Operators of small unattended drinks booths need a six-axis collaborative robot arm with a two-finger gripper. It picks up cups, carries them between machines, tips them and hands them over a counter. It works all day beside customers and staff, among splashes of milk and syrup, so it must meet ISO 10218-1. The operators run the booths themselves and pay for every repair and lost hour, so their own technicians must be able to exchange one joint on site. Some will replace the gripper by a stirring tool that turns without end.

This is a premium product. Its maker builds precision machinery, can pay for at most twenty casting and moulding tools, and assembles by hand at benches. The control cabinet exists: it gives the arm 48 V, and tools a separate 24 V, 2 A.

| Need | Target or limit |
|---|---|
| Yearly volume | 4,000 |
| Payload, gripper included | 3 kg |
| Reach from the base axis | 500 mm |
| Tool speed at that reach | at least 1 m/s |
| Repeatability | ±0.1 mm |
| Cups | 45 to 85 mm across, gripped with at least 60 N a finger |
| Mass with gripper | at most 14 kg |
| Arm supply | 48 V, at most 300 W |
| Protection, gripper included | IP54 |
| Power failure | cup sinks at most 30 mm and stays gripped |
| Counter | four M6 threads and two 5 mm pins on a 110 mm circle; foot within a 160 mm circle, mating plug apart |
| Tool face | ISO 9409-1-50-4-M6, endless turning, 24 V at 0.5 A |
| Exchange of one joint | 60 minutes, hand tools |

The designer's answer:

## What a full cup asks of each joint

The gripper takes about 1 kg of the payload, which leaves 2 kg for the cup. Take the arm stretched level with the tool pointing outward. The links are 243.55 and 213.2 mm, the tool face lies 92.1 mm beyond the wrist, and the pads up to 209 mm beyond that. The cup is then 758 mm out from the shoulder and 514 mm from the elbow. At the first wrist the longest lever, with the wrist's 85 mm offset, is 313 mm.

| Joint | Cup | Gripper | Arm itself, estimated | Sum | Rated |
|---|---|---|---|---|---|
| Shoulder | 14.9 N m | 6.1 | 18 | 39 | 52 |
| Elbow | 10.1 | 3.7 | 6 | 20 | 28 |
| First wrist | 6.1 | 1.8 | 1 | 9 | 10 |

The wrist has the least to spare. Its 12 N m limit leaves about 3 N m for acceleration.

## Three joint sizes, one layout

| Choice | Taken | Rejected, and why |
|---|---|---|
| Joints | three sizes, barrels 90, 77 and 64 mm | One large size: three wrist joints, each about 1.15 kg heavier, add 15 N m at the shoulder, 54 in all against 52, and bring the mass above 14 kg |
| Reducer | strain wave, 100:1 | Planetary: 5 arcminutes of backlash is 0.7 mm at 500 mm |
| Brake | pin dropped into a star | Friction disc: the magnet must pull against about 98 N; the pin's spring needs 0.65 N |
| Seams | V-clamp with two screws | Axial screws: hidden inside the joint, so an exchange means opening it |
| Fingers | linkage | Jaws on rails: 47.5 mm of travel each, on slides exposed to syrup |

Base and shoulder share the large size, the elbow has the medium one, and the wrists the small one. Four housing dies and three cap moulds serve six joints; with one for the elbow piece, two for the gripper covers and eight for the rubber parts that makes 18 tools, where twenty are allowed. One wrist housing needs a longer side port.

The large motor gives 0.7 N m: 0.7 × 100 × 75% = 52 N m. At 3000 rpm the joint turns at 180°/s, so the base alone moves the tool at 0.5 × π = 1.6 m/s. The small motor gives 0.25 N m, more than its joint's 10 N m rating needs, and runs at 6000 rpm. A crossed roller bearing at each output takes the tilting load. An absolute 19-bit encoder reads the output itself; one step is 6 µm at 500 mm.

## Stopping when the power goes

At a stop button the cabinet halts the arm before it cuts the supply, so the pins fall beside standing stars; a power failure can catch the arm moving. Each star has eight teeth, so from rest a motor turns at most 45° before it catches, or 0.45° at the joint. Summed over shoulder, elbow and wrist: 0.00785 × (758 + 514 + 301) = 12 mm.

A rigid catch at speed would shock the gear, so the star slips between two keyed washers. A nut sets the large clutch to 0.6 N m. That holds 60 N m at the joint, above the 39 N m load, and puts 60 / 0.75 = 80 N m through the gear in a braked stop. While the clutches slip, the cup sinks further than those 12 mm. From rest the shoulder's slip adds 0.00785 × 39 / (80 − 39) × 758 = 6 mm, and elbow and wrist by the same sum 5, which makes 23. With four teeth it would be 46. If the clutches have weakened to the five sixths that their test at each start still passes, eight teeth give 27.

A cup that is being lowered sinks further still. The pin takes about 3 ms to fall through the star's 1.5 mm, and eight teeth leave it about 24° of the motor's turn for that. Above 1250 rpm, or 75°/s at the joint, it may skip from tooth to tooth and not hold a falling arm. The base turns at 115°/s when it moves the tool at 1 m/s, so it too may run on when the power fails.

## Seams a technician can open

Six seams have V-rims under a split clamp; four at the slimmer wrists have six radial M3 screws. A rubber flat ring covers each. At the large seam two zinc-plated screws of class 10.9, tightened to 4 kN, press the rims together with 2π × 4 / (2 tan 23.5°) = 29 kN. At a friction of 0.15 and 31 mm radius that holds 134 N m; stainless screws at 2.5 kN would hold 84, little more than a braked stop. The elbow's M3 screws, equally stressed at 2.3 kN, hold about 65 N m at 26 mm, where stainless ones would hold 40, less than the 35 / 0.75 = 47 of its braked stop. The forearm's, with the same screws at 20 mm, hold about 50. When the upper arm or the forearm stands upright, a stop of the base also twists the seams along it, by up to 80 N m, which is more than these two hold. The 2 mm dowel only sets the angle.

## Wires through the middle

Power and bus pairs run from board to board through a tube inside each hollow motor shaft, which turns only with the joint's output. Their plugs are at most 5 × 3 mm and pass the 6 mm grommets, so each lead is finished and tested before fitting. A slip ring crosses the last joint, which makes the tool face endless. Its socket gives 0.6 A; the gripper takes 1.5 A and therefore has its own 24 V cable outside the arm.

Behind the tool face three strain-gauged beams measure contact forces.

## Gripping with a screw that can't run back

A 30 W spindle drive gives 0.03 × 15 × 80% = 0.36 N m. Through a 1 mm lead at 36% efficiency that is about 800 N. At this efficiency the screw locks itself, so the cup stays held without power.

A yoke on the screw moves two cranks. With 56 mm between the tips of the pads each takes 400 N at 15.5 mm, which gives 204 N in the outer link at its 30.4 mm lever. The inner link, leaning 23.5°, turns this into 91 N at the finger. The same working gives 74 N on a 45 mm cup, before friction in the pins. Inner and guide links form a parallelogram that keeps the pads parallel. The fingers open to 95 mm.

## Materials and processes at 4,000 arms

| Pieces | Material | Process and what it asks |
|---|---|---|
| Joint housings | aluminium A380 | die casting; drafted cores from three sides, seats turned afterwards |
| Caps | PC-ABS | injection moulding; drafted walls, open screw wells |
| Elbow piece | aluminium A356 | gravity casting round a sand core, as the bend is hollow |
| Foot, arm tubes, sensor housing | aluminium 6061-T6 | turned; no tooling |
| Output flanges, clamp halves, sensor body | aluminium 7075-T6 | turned, then drilled or milled |
| Motor shafts | 42CrMo4 | turned, hardened, ground |
| Brake star; clutch washers | spring steel; phosphor bronze | stamped; one size for all joints |
| Gripper frame, links; cranks | 6061-T6; 7075-T6 | milled from several sides |
| Yoke | phosphor bronze | milled; slides on aluminium |
| Gripper covers | aluminium A380 | die casting |
| Flat rings, grip pads | NBR | moulded |

Motors, gears, bearings, encoders, solenoids, seals, slip ring and spindle drive are bought.

## Bench first, then up from the foot

Each joint is built on the bench, all but its cap: stator, shaft and carrier from the cap end, gear and bearing from the output end, then clutch, encoders, brake and board. The arm grows from the foot. At each seam the leads are drawn through, the pilot centres the two pieces, the clamp or the radial screws hold them and the ring is pulled over. Plugs and caps finish the arm. The gripper is also built whole, with sealant along the edges of its covers and a rubber stopper over its service socket, and set between two lugs on its adapter.

To exchange a joint, the technician removes its cap, unplugs its leads, rolls the rings aside and opens two seams.

## Against the brief

| Target | Verdict |
|---|---|
| 3 kg at 500 mm | met by calculation; first wrist at 9 of 10 N m |
| Reach | met; tool face 549 mm from the shoulder |
| 1 m/s | met, 1.6 m/s from the base alone |
| ±0.1 mm | to be tested |
| Cups, 60 N | to be tested: at rated thrust 74 N at 45 mm before friction, and more on wider cups |
| 14 kg | met, 12.2 kg |
| 48 V, 300 W | not yet secured: both large joints at full torque and speed would draw more than 440 W, so the controllers must hold all drives together to 300 W, a limit that the model lacks |
| IP54 | arm to be tested; gripper missed, as its crank slots are open |
| Power failure | from rest 23 mm by calculation, but 27 with weakened clutches, which is too close on an estimated load and needs a drop test; missed in motion, as the speed for lowering a cup within 30 mm has to be worked out; cup held |
| Counter | met; four 6.6 mm holes and two 5 mm ones on the 110 mm circle, foot 128 mm, connector 70 mm from the axis |
| Tool face | met without the gripper; its outside cable rules out endless turning |
| 60-minute exchange | to be tested |
| All-day work | open; the life of gears, lead screw and twisting leads has to be worked out for a booth's daily cycles |
| ISO 10218-1 | open; the run-on under point 4 and the reliability of the safety functions have to be worked out, then tested |
| 4,000 a year, and cost | not costed |

Other trade-offs: the elbow's controllers are set to stop it 128° either side of straight. There the first wrist is still about 100 mm from the base joint, room for a hand; at 160° it would meet the shoulder. Software alone limits travel, so the second controller on each drive board cuts the drive at the limits. The gripper's board must also hold the opening thrust to 800 N, as the drive's 2000 N peak would put 400 MPa into the yoke's lower lips. The outside cable must be tied anew for whole turns of base or wrists. The dry clutches depend on being bedded in and set correctly. At each start every motor therefore presses its star against the dropped pin with five sixths of the clutch's torque, which at the large joints stands for 50 N m; if a star slips, the arm doesn't start. The grip of all clamped seams in a braked stop needs a test.

These points are open and not in the model below; 1 to 3 and 5 hold up its release, 4 and 6 the first run beside people:

1. The speed for lowering a cup within 30 mm has to be worked out. On the way down shoulder, elbow and first wrist must in any case stay well below the 75°/s at which the pins may skip.
2. The cast rims need a test at the load of their clamps, 29 kN at the large seams, and how much of the base's 80 N m reaches the elbow's and the forearm's seams has to be worked out.
3. Rubber boots must close the gripper's crank slots, for one more mould and some grip lost to drag; their shape has to be worked out.
4. How far the elbow runs on when its drive is cut at the limit has to be worked out, and so have how far the base runs on when the power fails at speed, and where the turned second wrist leaves less than a hand's room beside the upper arm. The model has only the elbow's free travel of 160°, not the controllers' 128°.
5. The life of gears, lead screw and twisting leads has to be worked out for a booth's daily cycles.
6. The controllers need a common limit that holds all drives together to 300 W, and the reliability of the safety functions has to be worked out.

design.py (build123d, millimetres) builds the pieces and their assembly, and ends with product, the parts list, where each made piece names the folder of its shop programs. Its other words: bodies: what moves as one, the first standing still; joins: how the copies of a body hold; joints: a tree, each at 0 in the pose drawn; stops: copies that meet at the end of a range; loops: pins that close a linkage; couples: gears, screws, belts and cables; springs: their two ends; cables: drawn only; order: each copy with the way it comes from, and how far; show: about six seconds of the product at work; stands: false if it is held, hung or bolted down; mounted: what a wall, door or bench holds; yearly: how many are made in a year; spec: the ratings, loads, sizes and flows of such a product; drives: what moves each axis; tools: tool points with their payload. Part 1 of 4:

FILE: design.py
"""Six-axis collaborative arm, 3 kg payload and 500 mm reach, with a two-finger linkage gripper."""
import functools
import math
from collections import defaultdict
from dataclasses import dataclass, replace

from build123d import *


# ---- Axes
SHOULDER_HEIGHT, UPPER_ARM, FOREARM = 151.85, 243.55, 213.2
WRIST_1, WRIST_2, WRIST_3 = 131.05, 85.35, 92.1
UPPER_OFFSET, FORE_OFFSET = 120, 27  # planes of the two tubes, beside the base axis
FOOT_TURN, UPPER_RISE, FORE_RISE = -4, 0, 52.5

# ---- Fits, threads, screws
SLIP, TIGHT, BOND, RUN = 0.02, 0.005, 0.02, 0.05  # a side: pilots, bearing seats, glue lines, running gaps
PRESS, RING_PRESS, SEAL_PRESS = 0.02, 0.05, 0.1  # a side: bushes, plastic rings and sleeves, rubber-cased seals
PIN_PRESS = 0.02  # a pressed dowel's hole is reamed so much under size
LEAD = 0.4  # lead-in chamfer
STOCK, DRAFT = 0.4, 2  # machining stock and core draft of die castings
PITCH = {2: 0.4, 2.5: 0.45, 3: 0.5, 4: 0.7, 5: 0.8, 6: 1, 8: 0.5, 10: 1, 16: 1.5}  # from M8 on, the fine threads of panel sockets and the spindle nut
CLEAR = {2.5: 2.9, 3: 3.4, 4: 4.5, 5: 5.5, 6: 6.6}
HEAD = {2.5: 4.5, 3: 5.5, 4: 7, 5: 8.5}  # ISO 4762
KEY = {2.5: 2, 3: 2.5, 4: 3, 5: 4}

# ---- Seams between the modules
BAND_WALL, BAND_GAP = 1.2, 0.3  # rubber flat ring
BAND_STRETCH, BAND_LIP, LIP_SQUEEZE = 0.01, (0.6, 0.3), 0.2  # its lips, at root and tip, close the gap on each side
FLANK, RIM_HEIGHT, NECK_WALL, PILOT = 15, 2.5, 4, 2  # V-rims under the clamps
CLAMP_PLAY, CLAMP_GAP = 0.3, 1.2
DOWEL, DOWEL_LENGTH, DOWEL_DEPTH = 2, 6, 3.8
DOWEL_SLOT = (2.35, 2.05)  # along and across the radius
SPIGOT, RADIAL_SCREWS = 27, 6  # radius of the screwed wrist connections


@dataclass(frozen=True)
class Seam:
    """A clamped connection: two V-rims, a pilot and a dowel under a split clamp."""
    name: str
    r: float
    band: float
    rim: float
    lip: float
    screw: float
    screw_at: float
    screw_length: float

    neck = property(lambda s: s.rim - RIM_HEIGHT)
    root = property(lambda s: s.lip + RIM_HEIGHT * math.tan(math.radians(FLANK)))
    bore = property(lambda s: s.neck - NECK_WALL)
    dowel = property(lambda s: s.neck - NECK_WALL / 2)
    head_seat = property(lambda s: s.screw + 1)


LARGE_SEAM = Seam("Large", r=45, band=10, rim=34.5, lip=2.4, screw=4, screw_at=39.2, screw_length=12)
MEDIUM_SEAM = Seam("Medium", r=38.5, band=8, rim=29.5, lip=1.7, screw=3, screw_at=33.4, screw_length=10)
FORE_SEAM = Seam("Forearm", r=32, band=8, rim=23, lip=1.7, screw=3, screw_at=26.9, screw_length=10)

# ---- Joint modules: z is the joint's axis, with the cap up and the output down; the side port points along +x
PORT_STEP, PORT_BLEND, BRIGHT_EDGE = 0.4, 5, 0.4
GEAR_WALL, RIM_WALL, WEB, WEB_RELIEF = 2.5, 2, 4, 0.8
RIBS = [30, 90, 150, 210, 270, 330]  # lands for the stator
GEAR_RIBS = [0, 60, 120, 180, 240, 300]  # lands for the circular spline and the output bearing's screws, staggered so that no lump forms in the web
CARRIER_RIBS = [30, 150, 210, 330]
HUB_SCREWS = range(15, 360, 30)  # their friction holds over twice the torque at which the brake slips
WINDOW = (13, 17)  # wire way from the motor room into the side port
RING_SCREW, RING_THREAD, DIAPHRAGM, BOSS_STEP, FLEX_GAP = 3, 6.5, 0.3, 0.2, 0.5  # the flexspline's bottom is clamped at its boss only
HUB, HUB_LIP, REAR_HUB, REAR_LIP = 29, 19.2, 30, 21.2
WEAR_FLANGE = 0.5  # the wear ring's bright edge beside each turning seam
WEAR_WALL, WEAR_SEAT, WEAR_WIDTH = 1.5, 0.5, 2
RACE_CORD, RACE_GLAND, RACE_GLAND_WIDTH, TUBE_CORD = 1, 0.8, 1.4, 1.8  # O-rings round the output bearing and the wire tube, squeezed by 20% and 17%
PRELOAD, REAR_ROOF = 0.6, 1.8  # room for the wave washer under the front bearing; the rear bearing's shoulder, under the carrier's deck
SPIRAL, SPIRAL_WALL, SPIRAL_GROOVE, SEAT_GROOVE, JOURNAL_GROOVE = 0.5, 1.5, 0.6, 27.1, 16.3  # spiral retaining rings at both rings of the rear bearing
SHAFT_BORE, CAM_SEAT, CAM_FLATS, CAM_GROOVE, CLIP, JOURNAL_LEAD, ROTOR_SEAT, ROTOR_STOP = 9, 12, 11, 11.5, 1, 0.9, 17.5, 19.5
SHAFT_FLATS = CAM_FLATS - 2 * RUN  # they slide in between the wave generator's flats
BRAKE_SEAT, BRAKE_FLATS, HUB_SEAT, SHAFT_END, SHAFT_POCKET = 16, 14.5, 15, 8.2, 7  # the shaft's end counts from the carrier's deck
TUBE_OUTSIDE, TUBE_BORE, GROMMET_BORE, TUBE_SEAT, FLANGE_PILOT, PILOT_LENGTH, PILOT_SOCKET, FLANGE_WEB = 8, 6.5, 6, 3, 11, 2, 4.3, 4
SLIP_RING, SLIP_RING_TOP, SLIP_RING_STEM = 8.5, 10, -5.5  # from the underside of the last drive board
CARRIER, BOARD, STANDOFF, POST_STUD = 4, 1.6, 14, 6
BRAKE_AT, BRAKE_ANGLE, BRAKE_STROKE, STAR_LIFT, STAR, STAR_TEETH = 19, 120, 2, 0.6, 1.5, 8  # one brake for all sizes; its heights count from the carrier's deck
STAR_ROOT, STAR_WAIST, STAR_TIP, STAR_NECK, STAR_FLANK, STAR_HOLLOW = 12, 18.6, 21, 2.6, 23, 2.5
CLUTCH, CLUTCH_WASHER, CLUTCH_RECESS, CLUTCH_SPRING, CLUTCH_GAP = 24, 0.8, 0.6, (16.3, 23), 0.8  # the star slips between two keyed washers
CLUTCH_NUT, CLUTCH_NUT_FLATS, CLUTCH_PITCH, CLUTCH_THREAD = 1.6, 22, 0.5, (3, 5.5)
CLUTCH_TOP = STAR_LIFT + STAR + CLUTCH_WASHER
PIN_GUIDE, PIN_PLAY, PIN_SPIGOT, PIN_LIFTED = 4, 0.02, (2, 3), STAR_LIFT + BRAKE_STROKE
HOLDER_TOP, HOLDER_NOSE, HOLDER_FOOT, HOLDER_FOOT_AT, HOLDER_SCREWS, HOLDER_DOWELS, HOLDER_DOWEL = 10.2, (4, 9), 6.4, 5.9, 15, 5.2, (3, 8)  # the pin holder
COIL, COIL_HEIGHT, COIL_FLANGE, COIL_NOSE, COIL_HOLE, STOP_WASHER = 13, 14, 1.8, (6.5, 1), 14.2, 0.5
PLUNGER, PLUNGER_PLAY, PLUNGER_FOOT, POLE, POLE_CONE = 5, 0.1, 1, 8.5, (3, 2)  # heights from the solenoid's flange, with the pin lifted; the cone's tip and length
SPRING_OUTSIDE, SPRING_WIRE, SPRING_FITTED, SPRING_FREE, SPRING_COILS, SPRING_POCKET = 2.4, 0.2, 6, 11, 10, 2.6
ENCODER_TOP, HUB_LID, READER, READ_GAP, SET_SCREW = 12.5, 0.5, 4, 0.4, (2, 4)
MOTOR_READER = (13, 60)  # radius and angle
READER_SPOTS = [(-8.5, 0), (8.5, 0)]  # two opposed heads cancel the output ring's run-out
POSTS = [60, 180, 300]  # cap screws and the standoffs under them
CAP_WALL, CAP_LAP, BEAD, BEAD_TOP, GASKET, GASKET_GAP, WELL = 1.7, 1, 1.6, 4, 2.4, 2, 7.2
LEAD_ANGLE, BOARD_HOLE, NOTCH = 240, 10, 12
MOTOR_PLUG, BRAKE_PLUG, BRAKE_PLUG_AT = (5, 9, 7), (4, 4.5, 3.5), (2.5, 24)
PLUG_IN, PLUG_OUT = 4, 2  # a slim plug's length inside and outside its header
TUBE_PLUGS, PORT_PLUGS, POWER_ROW, BUS_ROW, FUSED_ROW = -15, 13, 4.2, -3.8, -9.8  # header positions on the drive board


@dataclass(frozen=True)
class Connector:
    """A side-entry header on a board, and the plug that latches in its +x face. Each plug is slim enough to be drawn through grommets, wire tubes and notches."""
    header: tuple
    plug: tuple  # width and height
    height: float = 5  # of the plug's axis above the board

    tail = property(lambda c: c.header[0] / 2 + PLUG_OUT)


POWER, BUS, FUSED = Connector((7, 7, 8), (5, 3)), Connector((7, 6, 8), (3.5, 2)), Connector((7, 4.5, 7), (3, 2.5))


@dataclass(frozen=True)
class Ring:
    """A ball bearing or lip seal; race is the outside of a bearing's inner ring."""
    bore: float
    outside: float
    width: float
    race: float = 0


FRONT_BEARING, REAR_BEARING, TUBE_BEARING = Ring(15, 24, 5, 17.9), Ring(17, 26, 5, 19.9), Ring(TUBE_OUTSIDE, 12, 3.5, 9.2)  # 6802, 6803, MR128
SHAFT_SEAL, TUBE_SEAL = Ring(14, 21, 3), Ring(TUBE_OUTSIDE, 12, 3)


@dataclass(frozen=True)
class Gear:
    """A cup-type strain wave set, to the catalogue sizes of the CSG-2A pattern"""
    size: int
    length: float  # from the boss to the circular spline's far face
    ring: float  # circular spline
    ring_width: float
    ring_circle: float
    ring_holes: int
    ring_screw: float
    boss: float  # of the flexspline
    boss_width: float
    boss_bore: float
    boss_circle: float
    boss_holes: int
    boss_screw: tuple

    ring_angles = property(lambda g: [(k + 0.5) * 360 / g.ring_holes for k in range(g.ring_holes)])
    boss_angles = property(lambda g: [k * 360 / g.boss_holes for k in range(g.boss_holes)])


GEAR_20 = Gear(20, length=29, ring=70, ring_width=7.5, ring_circle=62, ring_holes=16, ring_screw=12, boss=32, boss_width=3, boss_bore=16, boss_circle=24, boss_holes=8, boss_screw=(5, 10))
GEAR_17 = Gear(17, length=26.5, ring=60, ring_width=6.5, ring_circle=54, ring_holes=16, ring_screw=12, boss=27.2, boss_width=3, boss_bore=10, boss_circle=19, boss_holes=6, boss_screw=(5, 8))
GEAR_14 = Gear(14, length=23.5, ring=50, ring_width=6, ring_circle=44, ring_holes=8, ring_screw=10, boss=23, boss_width=2.4, boss_bore=11, boss_circle=17, boss_holes=6, boss_screw=(4, 8))


@dataclass(frozen=True)
class Size:
    """One size of joint module. Everything from gear on is inside it"""
    name: str
    seam: Seam | None  # None: joined by radial screws
    r: float  # barrel
    band: float  # width of the flat rings
    face: float  # port axis to the output face
    port: float  # joint axis to the port face
    rim: float  # height of the sloping rim, on the axis
    slope: float
    top: float  # crown of the cap
    edge: float  # radius of the cap's shoulder
    gear: Gear
    race: float  # roller circle of the output bearing, radius
    rollers: float  # width of that bearing
    bolt: float
    bolts: float  # radius of the gear's screws
    hub_bolts: float  # radius of the output flange's screws
    stator: float
    stack: float
    rib_stock: float  # turned off the tips of the stator's ribs
    spring: tuple  # thickness and free height of the clutch spring
    post: float  # standoff between board and cap
    cap_screw: float
    gear_screw: float
    hub_screw: float

    gear_bore = property(lambda s: s.r - GEAR_WALL)
    rim_bore = property(lambda s: s.r - RIM_WALL)
    spline = property(lambda s: round(s.gear.size * 1.27, 1))  # pitch radius: the frame size is in tenths of an inch
    rotor = property(lambda s: 0.3 * s.stator)
    posts = property(lambda s: s.r - 7.5)
    lead = property(lambda s: s.stator / 2 - 3.5)
    channel = property(lambda s: s.r - 4.9)  # radius at which the wires pass the stator
    riser = property(lambda s: s.channel + 0.7)  # and the board
    z_face = property(lambda s: -s.face + WEAR_FLANGE)  # the housing's own face
    z_rollers = property(lambda s: -s.face + WEAR_WIDTH + 0.5)
    z_heads = property(lambda s: s.z_rollers + s.bolt)  # seat of the gear screws, sunk in the outer race
    z_race = property(lambda s: s.z_rollers + s.rollers)
    z_gland = property(lambda s: s.z_race - 2)
    z_cup = property(lambda s: s.z_race + FLEX_GAP + DIAPHRAGM + BOSS_STEP - s.gear.boss_width)
    z_ring = property(lambda s: s.z_cup + s.gear.length)
    z_web = property(lambda s: s.z_ring + WEB_RELIEF)
    z_cam = property(lambda s: s.z_ring - s.gear.ring_width - 0.5)
    z_preload = property(lambda s: s.z_web + SHAFT_SEAL.width + 0.6)
    z_front = property(lambda s: s.z_preload + PRELOAD)
    z_hub = property(lambda s: s.z_front + FRONT_BEARING.width)
    z_stack = property(lambda s: s.z_hub + 0.6)
    z_seat = property(lambda s: s.z_stack + s.stack + 5)
    z_deck = property(lambda s: s.z_seat + CARRIER)
    z_roof = property(lambda s: s.z_deck - REAR_ROOF)
    z_rear = property(lambda s: s.z_roof - REAR_BEARING.width)
    z_star = property(lambda s: s.z_deck + STAR_LIFT)
    z_board = property(lambda s: s.z_deck + STANDOFF)
    z_post = property(lambda s: s.z_board + BOARD + s.post)
    z_well = property(lambda s: s.z_post + (5 if s.seam else 1.6))


LARGE = Size("Large", LARGE_SEAM, r=45, band=10, face=56, port=54, rim=33.5, slope=21, top=58, edge=12, gear=GEAR_20, race=29, rollers=12,
             bolt=4, bolts=38.5, hub_bolts=21, stator=70, stack=18, rib_stock=1.2, spring=(0.4, 1.15), post=8, cap_screw=10, gear_screw=16, hub_screw=12)
MEDIUM = Size("Medium", MEDIUM_SEAM, r=38.5, band=8, face=44, port=42, rim=31.5, slope=21, top=63, edge=13, gear=GEAR_17, race=24, rollers=8,
              bolt=3, bolts=33, hub_bolts=17, stator=60, stack=12, rib_stock=STOCK, spring=(0.3, 1.3), post=14, cap_screw=10, gear_screw=12, hub_screw=10)
SMALL = Size("Small", None, r=32, band=7, face=43, port=WRIST_2 - 50, rim=28.5, slope=16, top=48, edge=11, gear=GEAR_14, race=20, rollers=8,
             bolt=2.5, bolts=27, hub_bolts=14, stator=50, stack=10, rib_stock=STOCK, spring=(0.2, 1.55), post=6, cap_screw=6, gear_screw=12, hub_screw=10)
SMALL_LONG = replace(SMALL, port=WRIST_1 - FORE_OFFSET - SMALL.face - SMALL.band)

# ---- Foot, tubes, elbow piece
FOOT, FOOT_SKIRT, FOOT_BOLTS, FOOT_POCKET, FOOT_FLOOR, POCKET_FLARE = 128, 15, 110, 12.6, 20, 12
FOOT_TOP = SHOULDER_HEIGHT - LARGE.face - LARGE.band / 2
PRY_NOTCH = (5, 1.5, 1.5)  # under the foot's flat ring, opposite the connector: width, depth, height
FOOT_ROOM, FOOT_PLATE, FOOT_SHEET, FOOT_RECESS, PLATE_SCREWS = 82, 100, 1.5, 3.5, 92
CORD, GLAND, GLAND_WIDTH = 1.5, 1.2, 2  # both O-rings are squeezed by 20%
INLET_HEIGHT, INLET_FACE = 26, 56
UPPER_TUBE, FORE_TUBE, TUBE_WALL = 66, 54, 3
UPPER_LENGTH = UPPER_ARM - LARGE.port - LARGE.band / 2 - MEDIUM.port - MEDIUM.band / 2
ELBOW_RUN = UPPER_OFFSET - FORE_OFFSET - MEDIUM.face - MEDIUM.band / 2
ELBOW_RISE, ELBOW_WALL = 52.5, 4
FORE_LENGTH = FOREARM - ELBOW_RISE - SMALL.port - SMALL.band / 2

# ---- Sensor flange: z = 0 is the tool face, ISO 9409-1-50-4-M6
TOOL, TOOL_BOLTS, TOOL_RECESS, TOOL_RECESS_DEPTH, TOOL_DOWEL, TOOL_RIM = 63, 50, 31.5, 6, 6, 8
SOCKET_DROP, SOCKET_FLAT, SOCKET_FLAT_WIDTH = 32, 29.5, 13
SENSOR_SEAM = SMALL.face + SMALL.band / 2 - WRIST_3
SENSOR, SENSOR_RIM, SENSOR_HUB, SENSOR_BOLTS, SENSOR_HUB_BOLTS, SENSOR_PILOT = 57, 40, 26, 47, 18, 8
BEAM, BEAM_END, BEAM_SLOT, LEDGE_NOTCH, LEDGE_NOTCH_END = 3.5, 24.5, 4.8, 8, 26
SENSOR_TOP, SENSOR_SEAT, SENSOR_LEDGE, TOOL_POST = -16, -23, -27, 6
BEAMS, SENSOR_SCREWS, TOOL_POSTS = [60, 180, 300], [30, 90, 150, 210, 270, 330], [0, 120, 240]
RIM_DOWEL, RIM_DOWEL_ANGLE, HUB_DOWEL = (3, 8), 15, (4, 10)
HUB_SLOT, HUB_SLOT_DEPTH = (4.35, 4.05), 6  # along and across the radius
TOOL_BOARD, TOOL_NOTCH, TOOL_NOTCH_AT, GAUGE, GAUGE_AT = 53, 10, 20.5, (9, 3, 0.3), 19
TOOL_INLET, SOCKET_PLUG, GAUGE_PLUG = Connector((5, 10, 6.5), (5, 3), 4), (3.5, 12, 5), (3.5, 9.5, 5)  # all on the board's face toward the wrist
TOOL_PLUG_AT, SOCKET_PLUG_AT, GAUGE_PLUG_AT = 13, -11, 16
FLANGE_SEAL, SEAL_GROOVE = 54, -12

# ---- Gripper: the jaws open along y; outlines are (y, z) above the tool face
ADAPTER, ADAPTER_PLATE, ADAPTER_SINK, LUG_TOP, LUG, LUG_SCREWS = 67, 6, 14.6, 17, 8, (6.5, 12)
FRAME, FRAME_HALF, FRAME_WAIST, FRAME_SLOT, SLOT_FLOOR = 24, 45, 27, 10.4, 54
MOTOR_ROOM, YOKE_ROOM, ROOM_FLOOR, ROOM_ROOF, SLOT_CORNER = 33, 25.2, 8.5, 88, 3.2
COVER_HALF, COVER_DEPTH, COVER_EAVES, COVER_RIDGE, COVER_WALL, EAR_HALF, EAR_TOP = 25, 15, 92, 107, 2, 33, 53
COVER_SCREWS = [(y, z) for y in (-29, 29) for z in (13, 48)]
LAMP_AT, INLET_AT, SERVICE_AT = (0, 22), (14, 32), (0, 67)
PIN, BUSH, BUSH_LENGTH, BUSH_FLANGE, BUSH_PROUD, EYE, SIDE_PLAY = 5, 7, 6, 9, 0.5, 5, 0.2
PIN_MOUTH, BUSH_MOUTH = PIN + 0.6, BUSH + 0.6  # lead-in chamfers of the pivot bores
INNER_PIVOT, GUIDE_STEP, CRANK_PIVOT, CRANK_EYE = (16, 109), (12, -4), (22, 64), (52, 96)
LINK, LINK_LEAN, INNER_FORK = 58, 23.5, 12
INNER_WIDE, LINK_WIDE, OUTER_WIDE, KNUCKLE, CRANK_HEAD, CRANK, GUIDE = 52, 34, 40, 20, 17, 10, 7
CRANK_BOSS, CRANK_BLEND, GUIDE_SHANK, GUIDE_NECK = 10.5, 3, 12, 11
KNOB, KNOB_ARM, KNOB_PLAY = 6, 15.5, 0.03
YOKE, YOKE_WIDE, YOKE_JAWS, YOKE_FOOT, YOKE_TOP, NUT_LENGTH = 14, 25, 19, -5.6, 14, 8  # heights from the knobs
COIL_WIRE, COIL_MEAN, COIL_LENGTH, COIL_LEGS = 0.9, 6.8, 8.4, (16, 6)  # the torsion spring in each knuckle
COIL_POCKET, LEG_SLIT = (4.05, -5.5, 8), (0.5, 2)  # roof, from and to of the pocket for its coils; roof and width of the slit in which its long leg swings
MOTOR, MOTOR_LENGTH, MOTOR_FACE, MOTOR_BOLTS, SPINDLE, SPINDLE_LENGTH, NUT = 32, 37, 47, 26, 6, 38, 10
BRACKET_WIDE, BRACKET_HIGH, BRACKET_BACK, SHELF, SHELF_END = 40, 14, 3, 5, -13
JAW_CLOSED, JAW_OPEN = -4.5, 5.6  # travel of the yoke for 0 and 95 mm between the pads
FINGER, FINGER_INSIDE, FINGER_SPLIT, FINGER_BACK, FINGER_FOOT, FINGER_TAB, FINGER_TOP = 19, -7, -2, 5, 6, 18, 59  # from the knuckle's inner pin
FINGER_EDGE, TREAD_PITCH, TREAD = 1.5, 2, (0.5, 0.3)
VEE_AT, VEE_LENGTH, VEE_ANGLE, PAD = 42, 16, 11, (18, 14.5, 1.5)
GRIPPER_BOARD, GRIPPER_BOARD_Z, BOARD_SCREWS = (40, 50), 65, [(x, y) for y in (-7.5, 21) for x in (-16.5, 16.5)]
SPACER, PLUG_ROW = 6, -22
GRIPPER_PLUGS = {"Lamp plug": (-16.5, (4, 4.5, 3.5)), "Inlet plug": (-9, (9.5, 5, 4)), "Spindle motor plug": (4, (9.5, 5, 4)), "Spindle encoder plug": (15.2, (7, 4.5, 3.5))}  # place along the board's lower edge, size

# ---- Cables
POWER_WIRE, BUS_WIRE, MOTOR_WIRE, CASE_WIRE, ROTOR_WIRE, BRAKE_WIRE, TOOL_CABLE = 3, 2, 2.5, 1.4, 2, 0.8, 5
POWER_LANE, BUS_LANE, MOTOR_LANE = 3.2, 0, -3.2  # side by side in the wire notch
SERVICE_LOOP, SERVICE_LOOP_HEIGHT = 15, 8.6  # radius of the tool lead's spare turn, and its height above the tool board
TIE_AT, TIE_ANGLE, TIE, TIE_HEAD, TIE_TAILS = 38, 15, (4, 1.1), (4.5, 5, 5.5), (6, 2.5)

UP = (Align.CENTER, Align.CENTER, Align.MIN)
DOWN = (Align.CENTER, Align.CENTER, Align.MAX)


# ======== Sketch and feature helpers
class Round(float):
    """Marks a corner of an outline as filleted; a plain number there is a chamfer."""


def tan(angle):
    return math.tan(math.radians(angle))


def polar(r, angle):
    return r * math.cos(math.radians(angle)), r * math.sin(math.radians(angle))


def circle_of(r, angles):
    return [polar(r, a) for a in angles]


def outline(points, plane=Plane.XZ):
    """A closed sketch through (u, v) or (u, v, corner)."""
    with BuildSketch() as sketch:
        with BuildLine():
            Polyline(*[p[:2] for p in points], close=True)
        make_face()
        for u, v, corner in (p for p in points if len(p) == 3):
            vertex = sketch.vertices().sort_by_distance((u, v, 0))[0]
            (fillet if isinstance(corner, Round) else chamfer)(vertex, float(corner))
    face = sketch.face()
    return plane * (face if face.normal_at().Z > 0 else -face)


def ring(inner, outer, z0, z1):
    """The section of a plain ring, by its radii."""
    return outline([(inner, z0), (outer, z0), (outer, z1), (inner, z1)])


def groove(r, floor, z, width):
    """The corners of a square groove in a round face, from z on."""
    return [(r, z), (floor, z), (floor, z + width), (r, z + width)]


def flatted_hole(d, flats):
    with BuildSketch() as hole:
        Circle(d / 2)
        Rectangle(flats, d + 1, mode=Mode.INTERSECT)
    return hole.sketch


def facing(origin, normal, x_dir=(1, 0, 0)):
    return Plane(origin, x_dir=x_dir, z_dir=normal)


def above(z):
    return Plane.XY.offset(z)


def below(z):
    return facing((0, 0, z), (0, 0, -1))


@dataclass
class Holes:
    """A pattern of holes in a face. kind: drill, flat (flat-bottomed), ream, tap, or mouth (only the countersink)."""
    face: Plane
    spots: list
    d: float
    depth: float
    kind: str = "drill"
    through: bool = False
    sink: float = 0

    core = property(lambda h: round(h.d - PITCH[h.d], 2))
    core_depth = property(lambda h: h.depth + 2 * PITCH[h.d])
    places = property(lambda h: [h.face.location * Pos(*spot) for spot in h.spots])

    def far_mouths(self):
        """The chamfers at the other end of through holes."""
        back = facing(self.face.origin - self.face.z_dir * self.depth, -self.face.z_dir, self.face.x_dir)
        return replace(self, face=back, spots=[(x, -y) for x, y in self.spots], kind="mouth")


def drill(*patterns):
    """Cuts hole patterns into the part that is being built."""
    for h in patterns:
        with Locations(*h.places):
            if h.kind != "mouth":
                Cylinder(h.d / 2, h.depth, align=DOWN, mode=Mode.SUBTRACT)
            if h.kind == "tap" and not h.through:
                Cylinder(h.core / 2, h.core_depth, align=DOWN, mode=Mode.SUBTRACT)
            if h.sink:
                Cone(0, h.sink / 2, h.sink / 2, align=DOWN, mode=Mode.SUBTRACT)


def v_rim(seam, z, way, male=False):
    """Outline of a clamp rim, from its pilot to the foot of its neck. The rims meet at z, and the piece lies toward way."""
    if male:
        pilot = [(seam.bore - SLIP, z - way * PILOT, LEAD), (seam.bore - SLIP, z)]
    else:
        pilot = [(seam.bore, z, LEAD)]
    return pilot + [(seam.rim, z), (seam.rim, z + way * seam.lip), (seam.neck, z + way * seam.root), (seam.neck, z + way * seam.band / 2)]


def dowel_hole(seam, face):
    return Holes(face, [(seam.dowel, 0)], DOWEL, DOWEL_DEPTH, "ream")


def dowel_slot(seam, face):
    """The male rim takes the dowel in a radial slot, so that the pilot alone centres the seam and the dowel only clocks it"""
    with BuildSketch(face) as slot:
        with Locations((seam.dowel, 0)):
            SlotOverall(*DOWEL_SLOT)
    return slot.sketch


def radial_faces(seam, r):
    """The faces through which the screws of a wrist connection enter; seam is its middle plane."""
    ways = [seam.x_dir.rotate(Axis((0, 0, 0), seam.z_dir), (k + 0.5) * 360 / RADIAL_SCREWS) for k in range(RADIAL_SCREWS)]
    return [facing(seam.origin + way * r, way, seam.z_dir) for way in ways]


def radial_clearances(seam):
    return [Holes(face, [(0, 0)], 3.2, 4.2, through=True, sink=5.8) for face in radial_faces(seam, SMALL.r - BAND_WALL)]


def radial_threads(seam, through=False):
    return [Holes(face, [(0, 0)], 3, 5.5, "tap", through) for face in radial_faces(seam, SPIGOT)]


# ======== Outer shapes
def rim_plane(s, lift=0.0):
    """The sloping face between housing and cap."""
    return facing((0, 0, s.rim + lift), (-tan(s.slope), 0, 1), (1, 0, tan(s.slope)))


def port_seam(s):
    """Middle plane of the connection at the side port; x points to its dowel."""
    return facing((s.port + s.band / 2, 0, 0), (1, 0, 0), (0, 0, -1))


@functools.cache
def housing_skin(s, stock=0.0):
    """Barrel and side port, blended into a T."""
    with BuildPart() as skin:
        Cylinder(s.r, 4 * s.r, rotation=(0, 0, 180))
        with BuildSketch(facing((0, 0, 0), (1, 0, 0), (0, 0, -1))):
            Circle(s.r - PORT_STEP)
        extrude(amount=2 * s.r)
        fillet([e for e in skin.edges() if e.geom_type not in (GeomType.LINE, GeomType.CIRCLE)], PORT_BLEND)
        split(bisect_by=rim_plane(s), keep=Keep.BOTTOM)
        split(bisect_by=above(s.z_face - stock), keep=Keep.TOP)
        split(bisect_by=Plane.YZ.offset(s.port + stock), keep=Keep.BOTTOM)
    return skin.part


def dome(s, inset):
    """Section of the cap's drafted wall, shoulder and crown."""
    low, r, top = s.rim - s.r * tan(s.slope) - 5, s.r - inset, s.top - inset
    return outline([(0, low), (r + 0.3, low), (r + 0.3 - (top - low) * tan(1.5), top - 1.2, Round(s.edge - inset)), (0.3 * s.r, top, Round(80)), (0, top)])


def screw_wells(s, width):
    """Three notches, round about the screws and open to the cap's shoulder."""
    with BuildSketch() as wells:
        with PolarLocations(s.posts + WELL, len(POSTS), POSTS[0]):
            SlotCenterToCenter(2 * WELL, width)
    return wells.sketch


@functools.cache
def cap_skin(s):
    with BuildPart() as bead:
        Cone(s.r + BEAD + s.rim * tan(0.7), s.r + BEAD - s.rim * tan(0.7), 2 * s.rim, align=UP)
        split(bisect_by=rim_plane(s, BEAD_TOP), keep=Keep.BOTTOM)
        fillet(bead.edges().filter_by(GeomType.ELLIPSE), 1.9)
    with BuildPart() as relief:  # a ridge down the deep side, and a raised pad beside it
        for y0, y1, top in ((-0.6, 0.6, s.top - s.edge / 2 - 1), (0.22 * s.r, 0.62 * s.r, s.top - s.edge - 4)):
            extrude(outline([(y0 - top * tan(1.5), 0), (y1 + top * tan(1.5), 0), (y1, top), (y0, top)], Plane.YZ), -s.r - 2)
        revolve(dome(s, -0.6), Axis.Z, mode=Mode.INTERSECT)
    with BuildPart() as skin:
        revolve(dome(s, 0), Axis.Z)
        add([bead.part, relief.part])
        split(bisect_by=rim_plane(s, -CAP_LAP), keep=Keep.TOP)
        with BuildSketch(above(s.z_well)):
            add(screw_wells(s, WELL))
        extrude(amount=8, taper=-DRAFT, mode=Mode.SUBTRACT)
    return skin.part


@functools.cache
def elbow_body(wall=0.0):
    """A quarter bend that narrows from the elbow module (+x) to the forearm (+z)."""
    run, rise, steps = ELBOW_RUN - MEDIUM_SEAM.band / 2, ELBOW_RISE - FORE_SEAM.band / 2, 8
    with BuildPart() as body:
        for k in range(steps + 1):
            cos, sin = polar(1, 90 * k / steps)
            with BuildSketch(facing((run * (1 - sin), 0, rise * (1 - cos)), (-cos, 0, sin), (sin, 0, cos))):
                Circle(FORE_SEAM.r + (MEDIUM_SEAM.r - FORE_SEAM.r) * cos ** 2 - wall)
        loft()
    return body.part


def foot_section():
    seam, shoulder, gland = LARGE_SEAM, FOOT_TOP - LARGE.band / 2, FOOT_ROOM / 2 + GLAND_WIDTH
    return outline([*v_rim(seam, FOOT_TOP, -1), (seam.r - 0.5, shoulder), (FOOT / 2, FOOT_SKIRT, Round(20)), (FOOT / 2, 0, 0.6),
                    (FOOT_PLATE / 2 + 0.3, 0, LEAD), (FOOT_PLATE / 2 + 0.3, FOOT_RECESS), (gland, FOOT_RECESS), (gland, FOOT_RECESS + GLAND), (FOOT_ROOM / 2, FOOT_RECESS + GLAND),
                    (FOOT_ROOM / 2, shoulder - 20), (FOOT_ROOM / 2 - 3, shoulder - 6, Round(3)), (seam.bore, shoulder - 6, LEAD)])


def flare(r, tube, z, way, length):
    """Outline from a tube's shoulder at z, over a short land, down to the tube."""
    return [(r, z, 0.3), (r, z + way * 3.5, Round(3)), (tube, z + way * length, Round(8))]


def upper_tube_section():
    a, b, r, end = LARGE_SEAM, MEDIUM_SEAM, UPPER_TUBE / 2, UPPER_LENGTH
    start = [(a.bore - 2.5, -PILOT, LEAD), *v_rim(a, 0, 1, male=True), *flare(a.r, r, a.band / 2, 1, 17)]
    finish = [(b.bore - 2.5, end + PILOT, LEAD), *v_rim(b, end, -1, male=True), *flare(b.r, r, end - b.band / 2, -1, 12)]
    return outline([*start, *finish[::-1], (b.bore - 2.5, end - 9), (r - TUBE_WALL, end - 18), (r - TUBE_WALL, 12), (a.bore - 2.5, 8)])


def fore_tube_section():
    a, r, end, half = FORE_SEAM, FORE_TUBE / 2, FORE_LENGTH, SMALL.band / 2
    start = [(a.bore - 2.5, -PILOT, LEAD), *v_rim(a, 0, 1, male=True), *flare(a.r, r, a.band / 2, 1, 10)]
    butt, seat = end - half + BAND_GAP, SMALL.r - BAND_WALL - LEAD
    finish = [(SPIGOT - 5, end + half, LEAD), (SPIGOT - SLIP, end + half, LEAD), (SPIGOT - SLIP, butt), (seat, butt), (seat, end - half), *flare(SMALL.r, r, end - half, -1, 10)]
    return outline([*start, *finish[::-1], (SPIGOT - 5, end - 8), (r - TUBE_WALL, end - 14), (r - TUBE_WALL, 16), (a.bore - 2.5, 8)])


# ======== Joint module: made pieces
def ribs(s, land, angles):
    """Six ribs that reach in from the barrel's wall to the radius land."""
    with BuildSketch() as lands:
        with PolarLocations(land + 10, len(angles), angles[0]):
            RectangleRounded(20, max(2 * s.bolt + 0.8, 7.6), 2.5)
    return lands.sketch


@functools.cache
def gear_core(s):
    """What the die's slide at the output end leaves hollow: the gear room, round six ribs that carry the output bearing"""
    with BuildPart() as core:
        r, z, hole, floor = s.gear_bore - STOCK, s.z_face - STOCK, HUB_LIP / 2 - STOCK, s.z_ring - STOCK
        revolve(outline([(0, z), (r, z), (r - (floor - z) * tan(DRAFT), floor, Round(1)), (hole, floor), (hole - 0.3, s.z_preload + STOCK), (0, s.z_preload + STOCK)]), Axis.Z)
        with BuildSketch(above(s.z_race - STOCK)):
            add(ribs(s, s.gear.ring / 2 - STOCK, GEAR_RIBS))
        extrude(amount=s.z_ring - s.z_race + 1, taper=-DRAFT / 2, mode=Mode.SUBTRACT)
    return core.part


@functools.cache
def motor_core(s):
    """What the slide at the cap end leaves hollow: the motor room, round six ribs and the bearing hub"""
    floor, hub_top, top, seat = s.z_web + WEB, s.z_hub, s.top, FRONT_BEARING.outside / 2 - STOCK
    r = s.rim_bore - 0.1
    with BuildPart() as core:
        revolve(outline([(0, top), (r, top), (r - (top - floor) * tan(1.3), floor, Round(1)), (HUB / 2 + 0.4, floor, Round(1)), (HUB / 2, hub_top),
                         (seat, hub_top), (seat - 0.35, s.z_preload + STOCK), (0, s.z_preload + STOCK)]), Axis.Z)
        with BuildSketch(above(floor - 1)):
            add(ribs(s, s.stator / 2 - 2, RIBS))
        extrude(amount=s.z_seat + s.rib_stock - floor + 1, taper=DRAFT, mode=Mode.SUBTRACT)
    return core.part


@functools.cache
def port_core(s):
    """What the slide in the side port leaves hollow: pockets down to the barrel's wall, and the wire window"""
    mouth, end = s.port + STOCK, s.port + (s.band / 2 if s.seam else s.band) + 1
    bore = (s.seam.bore if s.seam else SPIGOT) - STOCK
    with BuildPart() as core:
        revolve(outline([(0, 0), (end, 0), (end, bore), (0, bore - end * tan(DRAFT))], Plane.XY), Axis.X)
        if s.seam:
            inner, outer, lean = s.seam.rim + STOCK + 0.3, s.r - 2.8, mouth * tan(DRAFT)
            revolve(outline([(0, inner + lean), (mouth, inner), (mouth, outer), (0, outer - lean)], Plane.XY), Axis.X)
        Cylinder(s.r - 0.2, 4 * s.r, rotation=(0, 0, 180), mode=Mode.SUBTRACT)
        with BuildSketch(Plane.YZ.offset(s.r + 1)):
            with Locations((0, WINDOW[1] / 2 - 2.5)):
                RectangleRounded(*WINDOW, 3)
        extrude(amount=-8, taper=3)
    return core.part


def port_stub(s):
    """The stock from which the port's rim is turned."""
    r, length = (s.seam.rim, s.band / 2) if s.seam else (s.r - BAND_WALL, s.band - BAND_GAP)
    with BuildPart(Plane.YZ.offset(s.port + STOCK)) as stub:
        Cone(r + STOCK + 0.2, r + STOCK - 0.1, length, align=UP)
    return stub.part


@functools.cache
def housing_casting(s):
    """The housing as it leaves the die."""
    with BuildPart() as casting:
        add([housing_skin(s, STOCK), port_stub(s)])
        for core in (gear_core(s), motor_core(s), port_core(s)):
            add(core, mode=Mode.SUBTRACT)
    return casting.part


def gear_room(s):
    """Turned from the output end: the seats of wear ring, output bearing with its O-ring, circular spline and lip seal"""
    z, seat, land, relief, lip = WEAR_WIDTH - s.face, s.gear_bore + WEAR_SEAT, s.gear.ring / 2 + 2 * TIGHT, s.spline + 1, s.z_web + SHAFT_SEAL.width
    return [(seat, s.z_face, 0.3), (seat, z), (s.gear_bore, z), *groove(s.gear_bore, s.gear_bore + RACE_GLAND, s.z_gland - RACE_GLAND_WIDTH / 2, RACE_GLAND_WIDTH),
            (s.gear_bore, s.z_race), (land, s.z_race, 0.3), (land, s.z_ring), (relief, s.z_ring), (relief, s.z_web),
            (SHAFT_SEAL.outside / 2, s.z_web, LEAD), (SHAFT_SEAL.outside / 2, lip), (HUB_LIP / 2, lip), (HUB_LIP / 2, s.z_front + 1)]


def front_seat(s):
    """Back-bored through the lip in the same chucking, so that the wave generator runs true to the gear"""
    return ring(0, FRONT_BEARING.outside / 2, s.z_preload, s.z_hub + 0.5)


def motor_room(s):
    """Turned from the cap end: the seats of carrier and stator, and the front bearing's lead-in"""
    seat = FRONT_BEARING.outside / 2
    return [(s.rim_bore, s.top), (s.rim_bore, s.z_seat), (s.stator / 2 + BOND, s.z_seat, LEAD), (s.stator / 2 + BOND, s.z_stack),
            (seat + LEAD + s.z_stack - s.z_hub, s.z_stack), (seat - LEAD, s.z_hub - 2 * LEAD)]


def port_waste(s):
    """Turned off round the side port, along the axis of port_seam."""
    half = s.band / 2
    if s.seam:
        return [(0, half + 2), (0, -PILOT - 1), (s.seam.bore, -PILOT - 1), *v_rim(s.seam, 0, -1), (s.r + 2, -half), (s.r + 2, half + 2)]
    return [(0, half + 2), (0, -half - 1), (SPIGOT, -half - 1), (SPIGOT, half - BAND_GAP, LEAD), (s.r - BAND_WALL, half - BAND_GAP, 0.2), (s.r - BAND_WALL, -half), (s.r + 2, -half), (s.r + 2, half + 2)]


def housing_holes(s):
    return {"gear": Holes(below(s.z_race), circle_of(s.bolts, GEAR_RIBS), s.bolt, s.z_heads + s.gear_screw - s.z_race + 1.2, "tap"),
            "spline": Holes(below(s.z_ring), circle_of(s.gear.ring_circle / 2, s.gear.ring_angles), RING_SCREW, RING_THREAD, "tap"),
            "carrier": Holes(above(s.z_seat), circle_of(s.bolts, CARRIER_RIBS), 2.5, 7, "tap"),
            "port": [dowel_hole(s.seam, port_seam(s))] if s.seam else radial_clearances(port_seam(s))}


@functools.cache
def make_housing(s):
    holes = housing_holes(s)
    with BuildPart() as housing:
        add(housing_casting(s))
        revolve(outline([(0, s.z_face - 1), (s.r + 1, s.z_face - 1), (s.r + 1, s.z_face + 1 + BRIGHT_EDGE), (s.r - BRIGHT_EDGE, s.z_face), *gear_room(s), (0, s.z_front + 1)]), Axis.Z, mode=Mode.SUBTRACT)
        revolve(front_seat(s), Axis.Z, mode=Mode.SUBTRACT)
        revolve(outline([(0, s.top), *motor_room(s), (0, s.z_hub - 2 * LEAD)]), Axis.Z, mode=Mode.SUBTRACT)
        revolve(port_seam(s).location * outline(port_waste(s)), Axis.X, mode=Mode.SUBTRACT)
        drill(holes["gear"], holes["spline"], holes["carrier"], *holes["port"])
    return housing.part


@functools.cache
def cap_room(s):
    """The hollow of the cap, with the rebate that laps over the housing."""
    floor = s.z_well - 1.6
    with BuildPart() as rebate:
        Cylinder(s.r + 0.2, 2 * s.top, align=UP)
        split(bisect_by=rim_plane(s, GASKET_GAP), keep=Keep.BOTTOM)
    with BuildPart() as room:
        revolve(dome(s, CAP_WALL), Axis.Z)
        with BuildSketch(above(floor)):  # walls of the screw wells
            add(screw_wells(s, WELL + 3))
        extrude(amount=s.top - floor, taper=-DRAFT, mode=Mode.SUBTRACT)
        add(rebate.part)
        with Locations(*[(x, y, s.z_post) for x, y in circle_of(s.posts, POSTS)]):
            if floor > s.z_post + 1:
                Cone(3.3, 3.4, floor - s.z_post, align=UP, mode=Mode.SUBTRACT)
            Cone(CLEAR[3] / 2 + 0.1, CLEAR[3] / 2, s.z_well - s.z_post, align=UP)
    return room.part


def make_cap(s):
    with BuildPart() as cap:
        add(cap_skin(s))
        add(cap_room(s), mode=Mode.SUBTRACT)
    return cap.part


def make_cap_gasket(s):
    stretch = math.hypot(1, tan(s.slope))
    with BuildPart() as gasket:
        with BuildSketch():
            Ellipse((s.r - 0.2) * stretch, s.r - 0.2)
            Ellipse(s.rim_bore * stretch, s.rim_bore, mode=Mode.SUBTRACT)
        extrude(amount=GASKET / 2)
        with BuildSketch():  # the bead that the cap squeezes
            Ellipse((s.r - 0.6) * stretch, s.r - 0.6)
            Ellipse((s.rim_bore + 0.6) * stretch, s.rim_bore + 0.6, mode=Mode.SUBTRACT)
        extrude(amount=GASKET)
    return gasket.part


def make_flat_ring(r, band):
    """Drawn free, as it is moulded. Stretched onto its seat it lies flush with the barrels, and at a turning seam one lip runs on the wear ring's flange."""
    bore, half, lip = round((1 - BAND_STRETCH) * (r - BAND_WALL), 2), band / 2 - BAND_GAP, band / 2 + LIP_SQUEEZE
    edge = [(bore + BAND_WALL, half), (bore + BAND_LIP[0], half), (bore + BAND_LIP[1], lip), (bore, lip)]
    with BuildPart() as flat_ring:
        revolve(outline(edge + [(u, -z) for u, z in edge[::-1]]), Axis.Z)
    return flat_ring.part


def wear_ring_section(s):
    """Pressed in until its flange covers the housing's face, and shut in by the clamp or the rim of the next piece."""
    outer, inner, edge = s.gear_bore + WEAR_SEAT + RING_PRESS, s.gear_bore - WEAR_WALL, s.r - BRIGHT_EDGE
    return outline([(inner, 0), (edge, 0), (edge, WEAR_FLANGE), (outer, WEAR_FLANGE), (outer, WEAR_WIDTH - 0.1, 0.2), (inner, WEAR_WIDTH - 0.1, 0.3)])


def make_wear_ring(s):
    with BuildPart() as wear_ring:
        revolve(wear_ring_section(s), Axis.Z)
    return wear_ring.part


def clamp_section(seam):
    inner, outer, half, lean = seam.neck + CLAMP_PLAY, seam.r - BAND_WALL, seam.band / 2 - BAND_GAP, CLAMP_PLAY * tan(FLANK)
    side = [(outer, half, 0.3), (inner, half, 0.3), (inner, seam.root - lean), (seam.rim + CLAMP_PLAY, seam.lip - lean)]
    return outline(side + [(p[0], -p[1], *p[2:]) for p in side[::-1]])


def clamp_holes(seam):
    """One end is tapped and the other pocketed for a screw head, so that both halves are one piece."""
    return [Holes(facing((-seam.screw_at, CLAMP_GAP / 2, 0), (0, -1, 0)), [(0, 0)], seam.screw, seam.screw_length - seam.head_seat + 0.6, "tap"),
            Holes(facing((seam.screw_at, CLAMP_GAP / 2, 0), (0, -1, 0)), [(0, 0)], CLEAR[seam.screw], seam.head_seat, through=True)]


def make_clamp_half(seam):
    with BuildPart() as clamp:
        revolve(clamp_section(seam), Axis.Z, 180)
        split(bisect_by=facing((0, CLAMP_GAP / 2, 0), (0, 1, 0)), keep=Keep.TOP)
        with BuildSketch(facing((seam.screw_at, seam.head_seat, 0), (0, 1, 0))):
            SlotCenterPoint((seam.band, 0), (0, 0), 2 * seam.screw)
        extrude(amount=seam.r, mode=Mode.SUBTRACT)
        drill(*clamp_holes(seam))
    return clamp.part


def flange_levels(s):
    """Above the middle of the output seam: the housing's face, the seat of the screw heads, the face on the bearing."""
    top = s.band / 2 + s.face + s.z_rollers
    return s.band / 2, top - FLANGE_WEB, top


def output_flange_section(s):
    face, seat, top = flange_levels(s)
    disc, recess, hole = s.gear_bore - WEAR_WALL - 0.1, s.hub_bolts + HEAD[s.bolt] / 2 + 1.5, TUBE_OUTSIDE / 2 + BOND
    if s.seam:
        rim = [(recess, -PILOT, LEAD), *v_rim(s.seam, 0, 1, male=True)]
    else:
        rim = [(recess, -face, LEAD), (SPIGOT - SLIP, -face, LEAD), (SPIGOT - SLIP, face - BAND_GAP)]
    return outline([(hole, top - TUBE_SEAT), (TUBE_BORE / 2, top - TUBE_SEAT), (TUBE_BORE / 2, seat, 0.3), (rim[0][0], seat, Round(0.8)), *rim,
                    (disc, rim[-1][1]), (disc, face + WEAR_WIDTH, LEAD), (s.race - 2, face + WEAR_WIDTH), (s.race - 2, top, 0.2),
                    (FLANGE_PILOT / 2 - SLIP, top), (FLANGE_PILOT / 2 - SLIP, top + PILOT_LENGTH, LEAD), (hole, top + PILOT_LENGTH, LEAD)])


def output_flange_holes(s):
    screws = Holes(below(flange_levels(s)[1]), circle_of(s.hub_bolts, HUB_SCREWS), CLEAR[s.bolt], FLANGE_WEB, through=True)
    return [screws] if s.seam else [screws, *radial_threads(Plane.XY)]


def make_output_flange(s):
    with BuildPart() as flange:
        revolve(output_flange_section(s), Axis.Z)
        drill(*output_flange_holes(s))
        if s.seam:
            extrude(dowel_slot(s.seam, below(0)), -DOWEL_DEPTH, mode=Mode.SUBTRACT)
    return flange.part


def wire_tube_section(s, stock=0.0):
    """stock: what is left on the outside for grinding."""
    length, r = s.z_deck + ENCODER_TOP - HUB_LID - s.z_rollers + TUBE_SEAT, TUBE_OUTSIDE / 2 + stock
    return outline([(TUBE_BORE / 2, 0, 0.15), (r, 0, 0.3 + stock), (r, length, 0.3 + stock), (TUBE_BORE / 2, length, 0.15)])


def make_wire_tube(s):
    with BuildPart() as tube:  # keeps the wires off the motor shaft, and turns the output encoder
        revolve(wire_tube_section(s), Axis.Z)
    return tube.part

def motor_shaft_section(s, stock=0.0):
    """stock: what is left on the seal's track and the journals for grinding."""
    track, front, rear = SHAFT_SEAL.bore / 2 + stock, FRONT_BEARING.bore / 2 + TIGHT + stock, REAR_BEARING.bore / 2 + TIGHT + stock
    cam, brake, hub, rotor, pocket = CAM_SEAT / 2 - 2 * TIGHT, BRAKE_SEAT / 2 - SLIP, HUB_SEAT / 2 - SLIP, ROTOR_SEAT / 2 - BOND, TUBE_BEARING.outside / 2
    nose, shoulder, threaded, end = s.z_cam - CLIP - 1.6, s.z_star - CLUTCH_WASHER, s.z_deck + CLUTCH_THREAD[1], s.z_deck + SHAFT_END
    return outline([(SHAFT_BORE / 2, nose), (cam, nose, LEAD), *groove(cam, CAM_GROOVE / 2, s.z_cam - CLIP - 0.1, CLIP + 0.1), (cam, s.z_ring), (track, s.z_ring, LEAD + stock),
                    (track, s.z_front - JOURNAL_LEAD), (front, s.z_front - 0.1), (front, s.z_hub), (rotor, s.z_hub), (rotor, s.z_stack + s.stack),
                    (ROTOR_STOP / 2, s.z_stack + s.stack), (ROTOR_STOP / 2, s.z_rear, 0.2), (rear, s.z_rear), *groove(rear, JOURNAL_GROOVE / 2, s.z_roof, SPIRAL_GROOVE),
                    (rear, shoulder, 0.15 + stock), (brake, shoulder), (brake, threaded, 0.3), (hub, threaded),
                    (hub, end, 0.2), (pocket, end, 0.3), (pocket, end - SHAFT_POCKET), (SHAFT_BORE / 2, end - SHAFT_POCKET)])


def make_motor_shaft(s):
    with BuildPart() as shaft:
        revolve(motor_shaft_section(s), Axis.Z)
        for shoulder, flats in ((below(s.z_ring), SHAFT_FLATS), (above(s.z_star - CLUTCH_WASHER), BRAKE_FLATS)):  # they drive the wave generator and the clutch washers
            with BuildSketch(shoulder):
                with PolarLocations(flats / 2 + 2, 2):
                    Rectangle(4, BRAKE_SEAT)
            extrude(amount=20, mode=Mode.SUBTRACT)
    return shaft.part


def carrier_section(s):
    rear, roof, seat, recess = s.z_rear - s.z_seat, CARRIER - REAR_ROOF, REAR_BEARING.outside / 2 + BOND / 2, CLUTCH / 2 + 0.5
    hub = rear - SPIRAL_GROOVE - 1
    return outline([(seat, hub, 0.3), (REAR_HUB / 2, hub, LEAD), (REAR_HUB / 2, 0), (s.rim_bore - SLIP, 0, 0.5), (s.rim_bore - SLIP, CARRIER, LEAD), (recess, CARRIER),
                    (recess, CARRIER - CLUTCH_RECESS), (REAR_LIP / 2, CARRIER - CLUTCH_RECESS), (REAR_LIP / 2, roof), (seat, roof), *groove(seat, SEAT_GROOVE / 2, rear, -SPIRAL_GROOVE)])


def holder_spots(apart):
    """A pair of holes in the pin holder's foot, from the pin's axis; x points away from the motor shaft."""
    return [(HOLDER_FOOT_AT, side * apart / 2) for side in (-1, 1)]


def carrier_holes(s):
    seat, brake = below(0), facing((*polar(BRAKE_AT, BRAKE_ANGLE), 0), (0, 0, -1), (*polar(1, BRAKE_ANGLE), 0))
    return [Holes(seat, circle_of(s.bolts, CARRIER_RIBS), CLEAR[2.5], CARRIER, through=True), Holes(seat, circle_of(s.posts, POSTS), 3, CARRIER, "tap", True),
            Holes(brake, holder_spots(HOLDER_SCREWS), 3, CARRIER, "tap", True), Holes(brake, holder_spots(HOLDER_DOWELS), HOLDER_DOWEL[0] - PIN_PRESS, CARRIER, "ream", True)]


def wire_notch(s):
    """The gap in carrier and board through which the wires go down to the side port."""
    with BuildSketch() as notch:
        with Locations((s.channel - 3.5 + NOTCH, 0)):
            RectangleRounded(2 * NOTCH, NOTCH, 3.5)
    return notch.sketch


def make_carrier(s):
    with BuildPart() as carrier:  # holds the rear bearing, which locates the motor shaft both ways, and carries brake and board
        revolve(carrier_section(s), Axis.Z)
        extrude(wire_notch(s), CARRIER, mode=Mode.SUBTRACT)
        drill(*carrier_holes(s))
    return carrier.part


def star_corners():
    """Each tooth reaches past the brake pin and cradles it in a hollow of its flank, so that the load is square to the radius."""
    half = lambda x: STAR_NECK / 2 + abs(x - STAR_WAIST) * tan(STAR_FLANK)
    flank = [(x, -half(x), r) for x, r in ((STAR_WAIST, STAR_HOLLOW), (STAR_TIP, 0.8))]
    tooth = [*flank, *[(x, -y, r) for x, y, r in flank[::-1]], (*polar(STAR_ROOT, 180 / STAR_TEETH), 4)]  # neighbouring flanks meet in a round that clears the clutch washers
    return [(*polar(math.hypot(x, y), math.degrees(math.atan2(y, x)) + k * 360 / STAR_TEETH), Round(r)) for k in range(STAR_TEETH) for x, y, r in tooth]


STAR_HOLE = Holes(above(STAR), [(0, 0)], BRAKE_SEAT + 2 * RUN, STAR, through=True)


def make_brake_star():
    with BuildPart() as star:
        extrude(outline(star_corners(), Plane.XY), STAR)
        drill(STAR_HOLE)
    return star.part


def clutch_washer_hole():
    return flatted_hole(BRAKE_SEAT + 2 * RUN, BRAKE_FLATS + 2 * RUN)


def make_clutch_washer():
    with BuildPart() as washer:  # keyed to the shaft's flats, so that spring and nut never slip
        with BuildSketch():
            Circle(CLUTCH / 2)
            add(clutch_washer_hole(), mode=Mode.SUBTRACT)
        extrude(amount=CLUTCH_WASHER)
    return washer.part


def make_clutch_nut():
    with BuildPart() as nut:  # sets the torque at which the star slips
        with BuildSketch():
            RegularPolygon(CLUTCH_NUT_FLATS / 2, 6, major_radius=False)
            Circle(BRAKE_SEAT / 2, mode=Mode.SUBTRACT)
        extrude(amount=CLUTCH_NUT)
    return nut.part


HOLDER_HOLES = {"screws": Holes(above(HOLDER_TOP), holder_spots(HOLDER_SCREWS), CLEAR[3], HOLDER_TOP, through=True),
               "dowels": Holes(above(HOLDER_TOP), holder_spots(HOLDER_DOWELS), HOLDER_DOWEL[0] + SLIP, HOLDER_TOP, "ream", True),
               "nose": Holes(above(HOLDER_TOP), [(0, 0)], COIL_NOSE[0], COIL_NOSE[1] + STOP_WASHER, "flat"),
               "pin": Holes(above(HOLDER_TOP), [(0, 0)], PIN_GUIDE, HOLDER_TOP - PIN_LIFTED, "ream", True)}


def holder_foot():
    with BuildSketch() as foot:
        with Locations((HOLDER_FOOT_AT, 0)):
            SlotCenterToCenter(HOLDER_SCREWS, HOLDER_FOOT, rotation=90)
    return foot.sketch


def holder_arm(z):
    side = [(HOLDER_FOOT_AT - HOLDER_FOOT / 2, HOLDER_SCREWS / 2 - 1), (-HOLDER_NOSE[0], HOLDER_NOSE[1] / 2, Round(2))]
    return outline(side + [(x, -y, *corner) for x, y, *corner in side[::-1]], above(z))


def make_pin_holder():
    with BuildPart() as holder:  # reaches over the star, guides the pin down to it and centres the solenoid; two dowels take the braking force into the carrier
        extrude(holder_foot(), HOLDER_TOP)
        extrude(holder_arm(PIN_LIFTED), HOLDER_TOP - PIN_LIFTED)
        drill(*HOLDER_HOLES.values())
    return holder.part


def brake_pin_section(stock=0.0):
    """stock: what is left on the shank for grinding."""
    r, spigot, shoulder = PIN_GUIDE / 2 - PIN_PLAY + stock, PIN_SPIGOT[0] / 2 - BOND, HOLDER_TOP + PLUNGER_FOOT - PIN_LIFTED
    return outline([(0, 0), (r, 0, 0.2 + stock), (r, shoulder, 0.1 + stock), (spigot, shoulder), (spigot, shoulder + PIN_SPIGOT[1], 0.3), (0, shoulder + PIN_SPIGOT[1])])


def make_brake_pin():
    with BuildPart() as pin:
        revolve(brake_pin_section(), Axis.Z)
    return pin.part


def make_brake_spring():
    with BuildPart() as spring:  # sits in the pockets of plunger and pole: 0.39 N with the pin dropped, 0.65 N with it lifted
        revolve(ring(SPRING_OUTSIDE / 2 - SPRING_WIRE, SPRING_OUTSIDE / 2, 0, SPRING_FITTED), Axis.Z)
    return spring.part


def make_drive_board(s):
    with BuildPart() as board:
        Cylinder(s.r - 3.3, BOARD, align=UP)
        extrude(wire_notch(s), BOARD, mode=Mode.SUBTRACT)
        drill(Holes(above(BOARD), [(0, 0)], BOARD_HOLE, BOARD), Holes(above(BOARD), circle_of(s.posts, POSTS), 3.2, BOARD),
              Holes(above(BOARD), [polar(BRAKE_AT, BRAKE_ANGLE)], COIL_HOLE, BOARD))
    return board.part


# ======== Foot, tubes, elbow piece
def pocket_corners():
    """One bolt pocket of the foot, on +x: a round end that opens toward the rim."""
    apex = FOOT_BOLTS / 2 - FOOT_POCKET / 2 / math.sin(math.radians(POCKET_FLARE))
    mouth = FOOT / 2 + 8
    return [(mouth, (mouth - apex) * tan(POCKET_FLARE)), (apex, 0, Round(FOOT_POCKET / 2)), (mouth, -(mouth - apex) * tan(POCKET_FLARE))]


DIAGONALS = [45, 135, 225, 315]
INLET = facing((0, INLET_FACE, INLET_HEIGHT), (0, 1, 0))
FOOT_HOLES = {"bolts": Holes(above(FOOT_FLOOR), circle_of(FOOT_BOLTS / 2, DIAGONALS), CLEAR[6], FOOT_FLOOR, through=True),
              "dowel": dowel_hole(LARGE_SEAM, above(FOOT_TOP)),
              "seats": Holes(below(0), circle_of(FOOT_BOLTS / 2, [0, 180]), 5, 8, "ream"),
              "plate": Holes(below(FOOT_RECESS), circle_of(PLATE_SCREWS / 2, range(30, 360, 60)), 3, 5.5, "tap"),
              "spot face": Holes(INLET.offset(10), [(0, 0)], 24, 10, "flat"),
              "inlet": Holes(INLET, [(0, 0)], 16, INLET_FACE - FOOT_ROOM / 2 + 1, "tap", True)}


def make_foot():
    with BuildPart() as foot:
        revolve(foot_section(), Axis.Z)
        for angle in DIAGONALS:
            extrude(outline(pocket_corners(), above(FOOT_FLOOR)).rotate(Axis.Z, angle), FOOT_TOP, mode=Mode.SUBTRACT)
        with BuildSketch(above(FOOT_TOP - LARGE.band / 2)):
            with Locations((0, PRY_NOTCH[1] - LARGE.r - PRY_NOTCH[0])):
                SlotOverall(2 * PRY_NOTCH[0], PRY_NOTCH[0], rotation=90)
        extrude(amount=-PRY_NOTCH[2], mode=Mode.SUBTRACT)
        drill(*FOOT_HOLES.values())
    return foot.part


def make_foot_plate():
    with BuildPart() as plate:
        Cylinder(FOOT_PLATE / 2, FOOT_SHEET, align=UP)
        drill(Holes(above(FOOT_SHEET), FOOT_HOLES["plate"].spots, CLEAR[3], FOOT_SHEET))
    return plate.part


UPPER_TUBE_ENDS = [(LARGE_SEAM, below(0)), (MEDIUM_SEAM, above(UPPER_LENGTH))]
FORE_TUBE_HOLES = radial_threads(above(FORE_LENGTH), through=True)


def make_upper_tube():
    with BuildPart() as tube:
        revolve(upper_tube_section(), Axis.Z)
        for seam, end in UPPER_TUBE_ENDS:
            extrude(dowel_slot(seam, end), -DOWEL_DEPTH, mode=Mode.SUBTRACT)
    return tube.part


def make_forearm_tube():
    with BuildPart() as tube:
        revolve(fore_tube_section(), Axis.Z)
        extrude(dowel_slot(FORE_SEAM, below(0)), -DOWEL_DEPTH, mode=Mode.SUBTRACT)
        drill(*FORE_TUBE_HOLES)
    return tube.part


ELBOW_ENDS = [(MEDIUM_SEAM, facing((ELBOW_RUN, 0, 0), (1, 0, 0), (0, 0, -1))), (FORE_SEAM, above(ELBOW_RISE))]


@functools.cache
def elbow_room():
    """The hollow of the elbow piece, between its two end walls"""
    with BuildPart() as room:
        add(elbow_body(ELBOW_WALL))
        for seam, end in ELBOW_ENDS:
            split(bisect_by=end.offset(-seam.band / 2 - ELBOW_WALL), keep=Keep.BOTTOM)
    return room.part


def make_elbow_piece():
    with BuildPart() as elbow:
        add(elbow_body())
        add(elbow_room(), mode=Mode.SUBTRACT)
        for seam, end in ELBOW_ENDS:
            drill(Holes(end, [(0, 0)], 2 * seam.bore, seam.band / 2 + ELBOW_WALL + 0.5))
            revolve(end.location * outline([*v_rim(seam, 0, -1), (seam.bore, -seam.band / 2)]), Axis(end.origin, end.z_dir))
            drill(dowel_hole(seam, end))
    return elbow.part
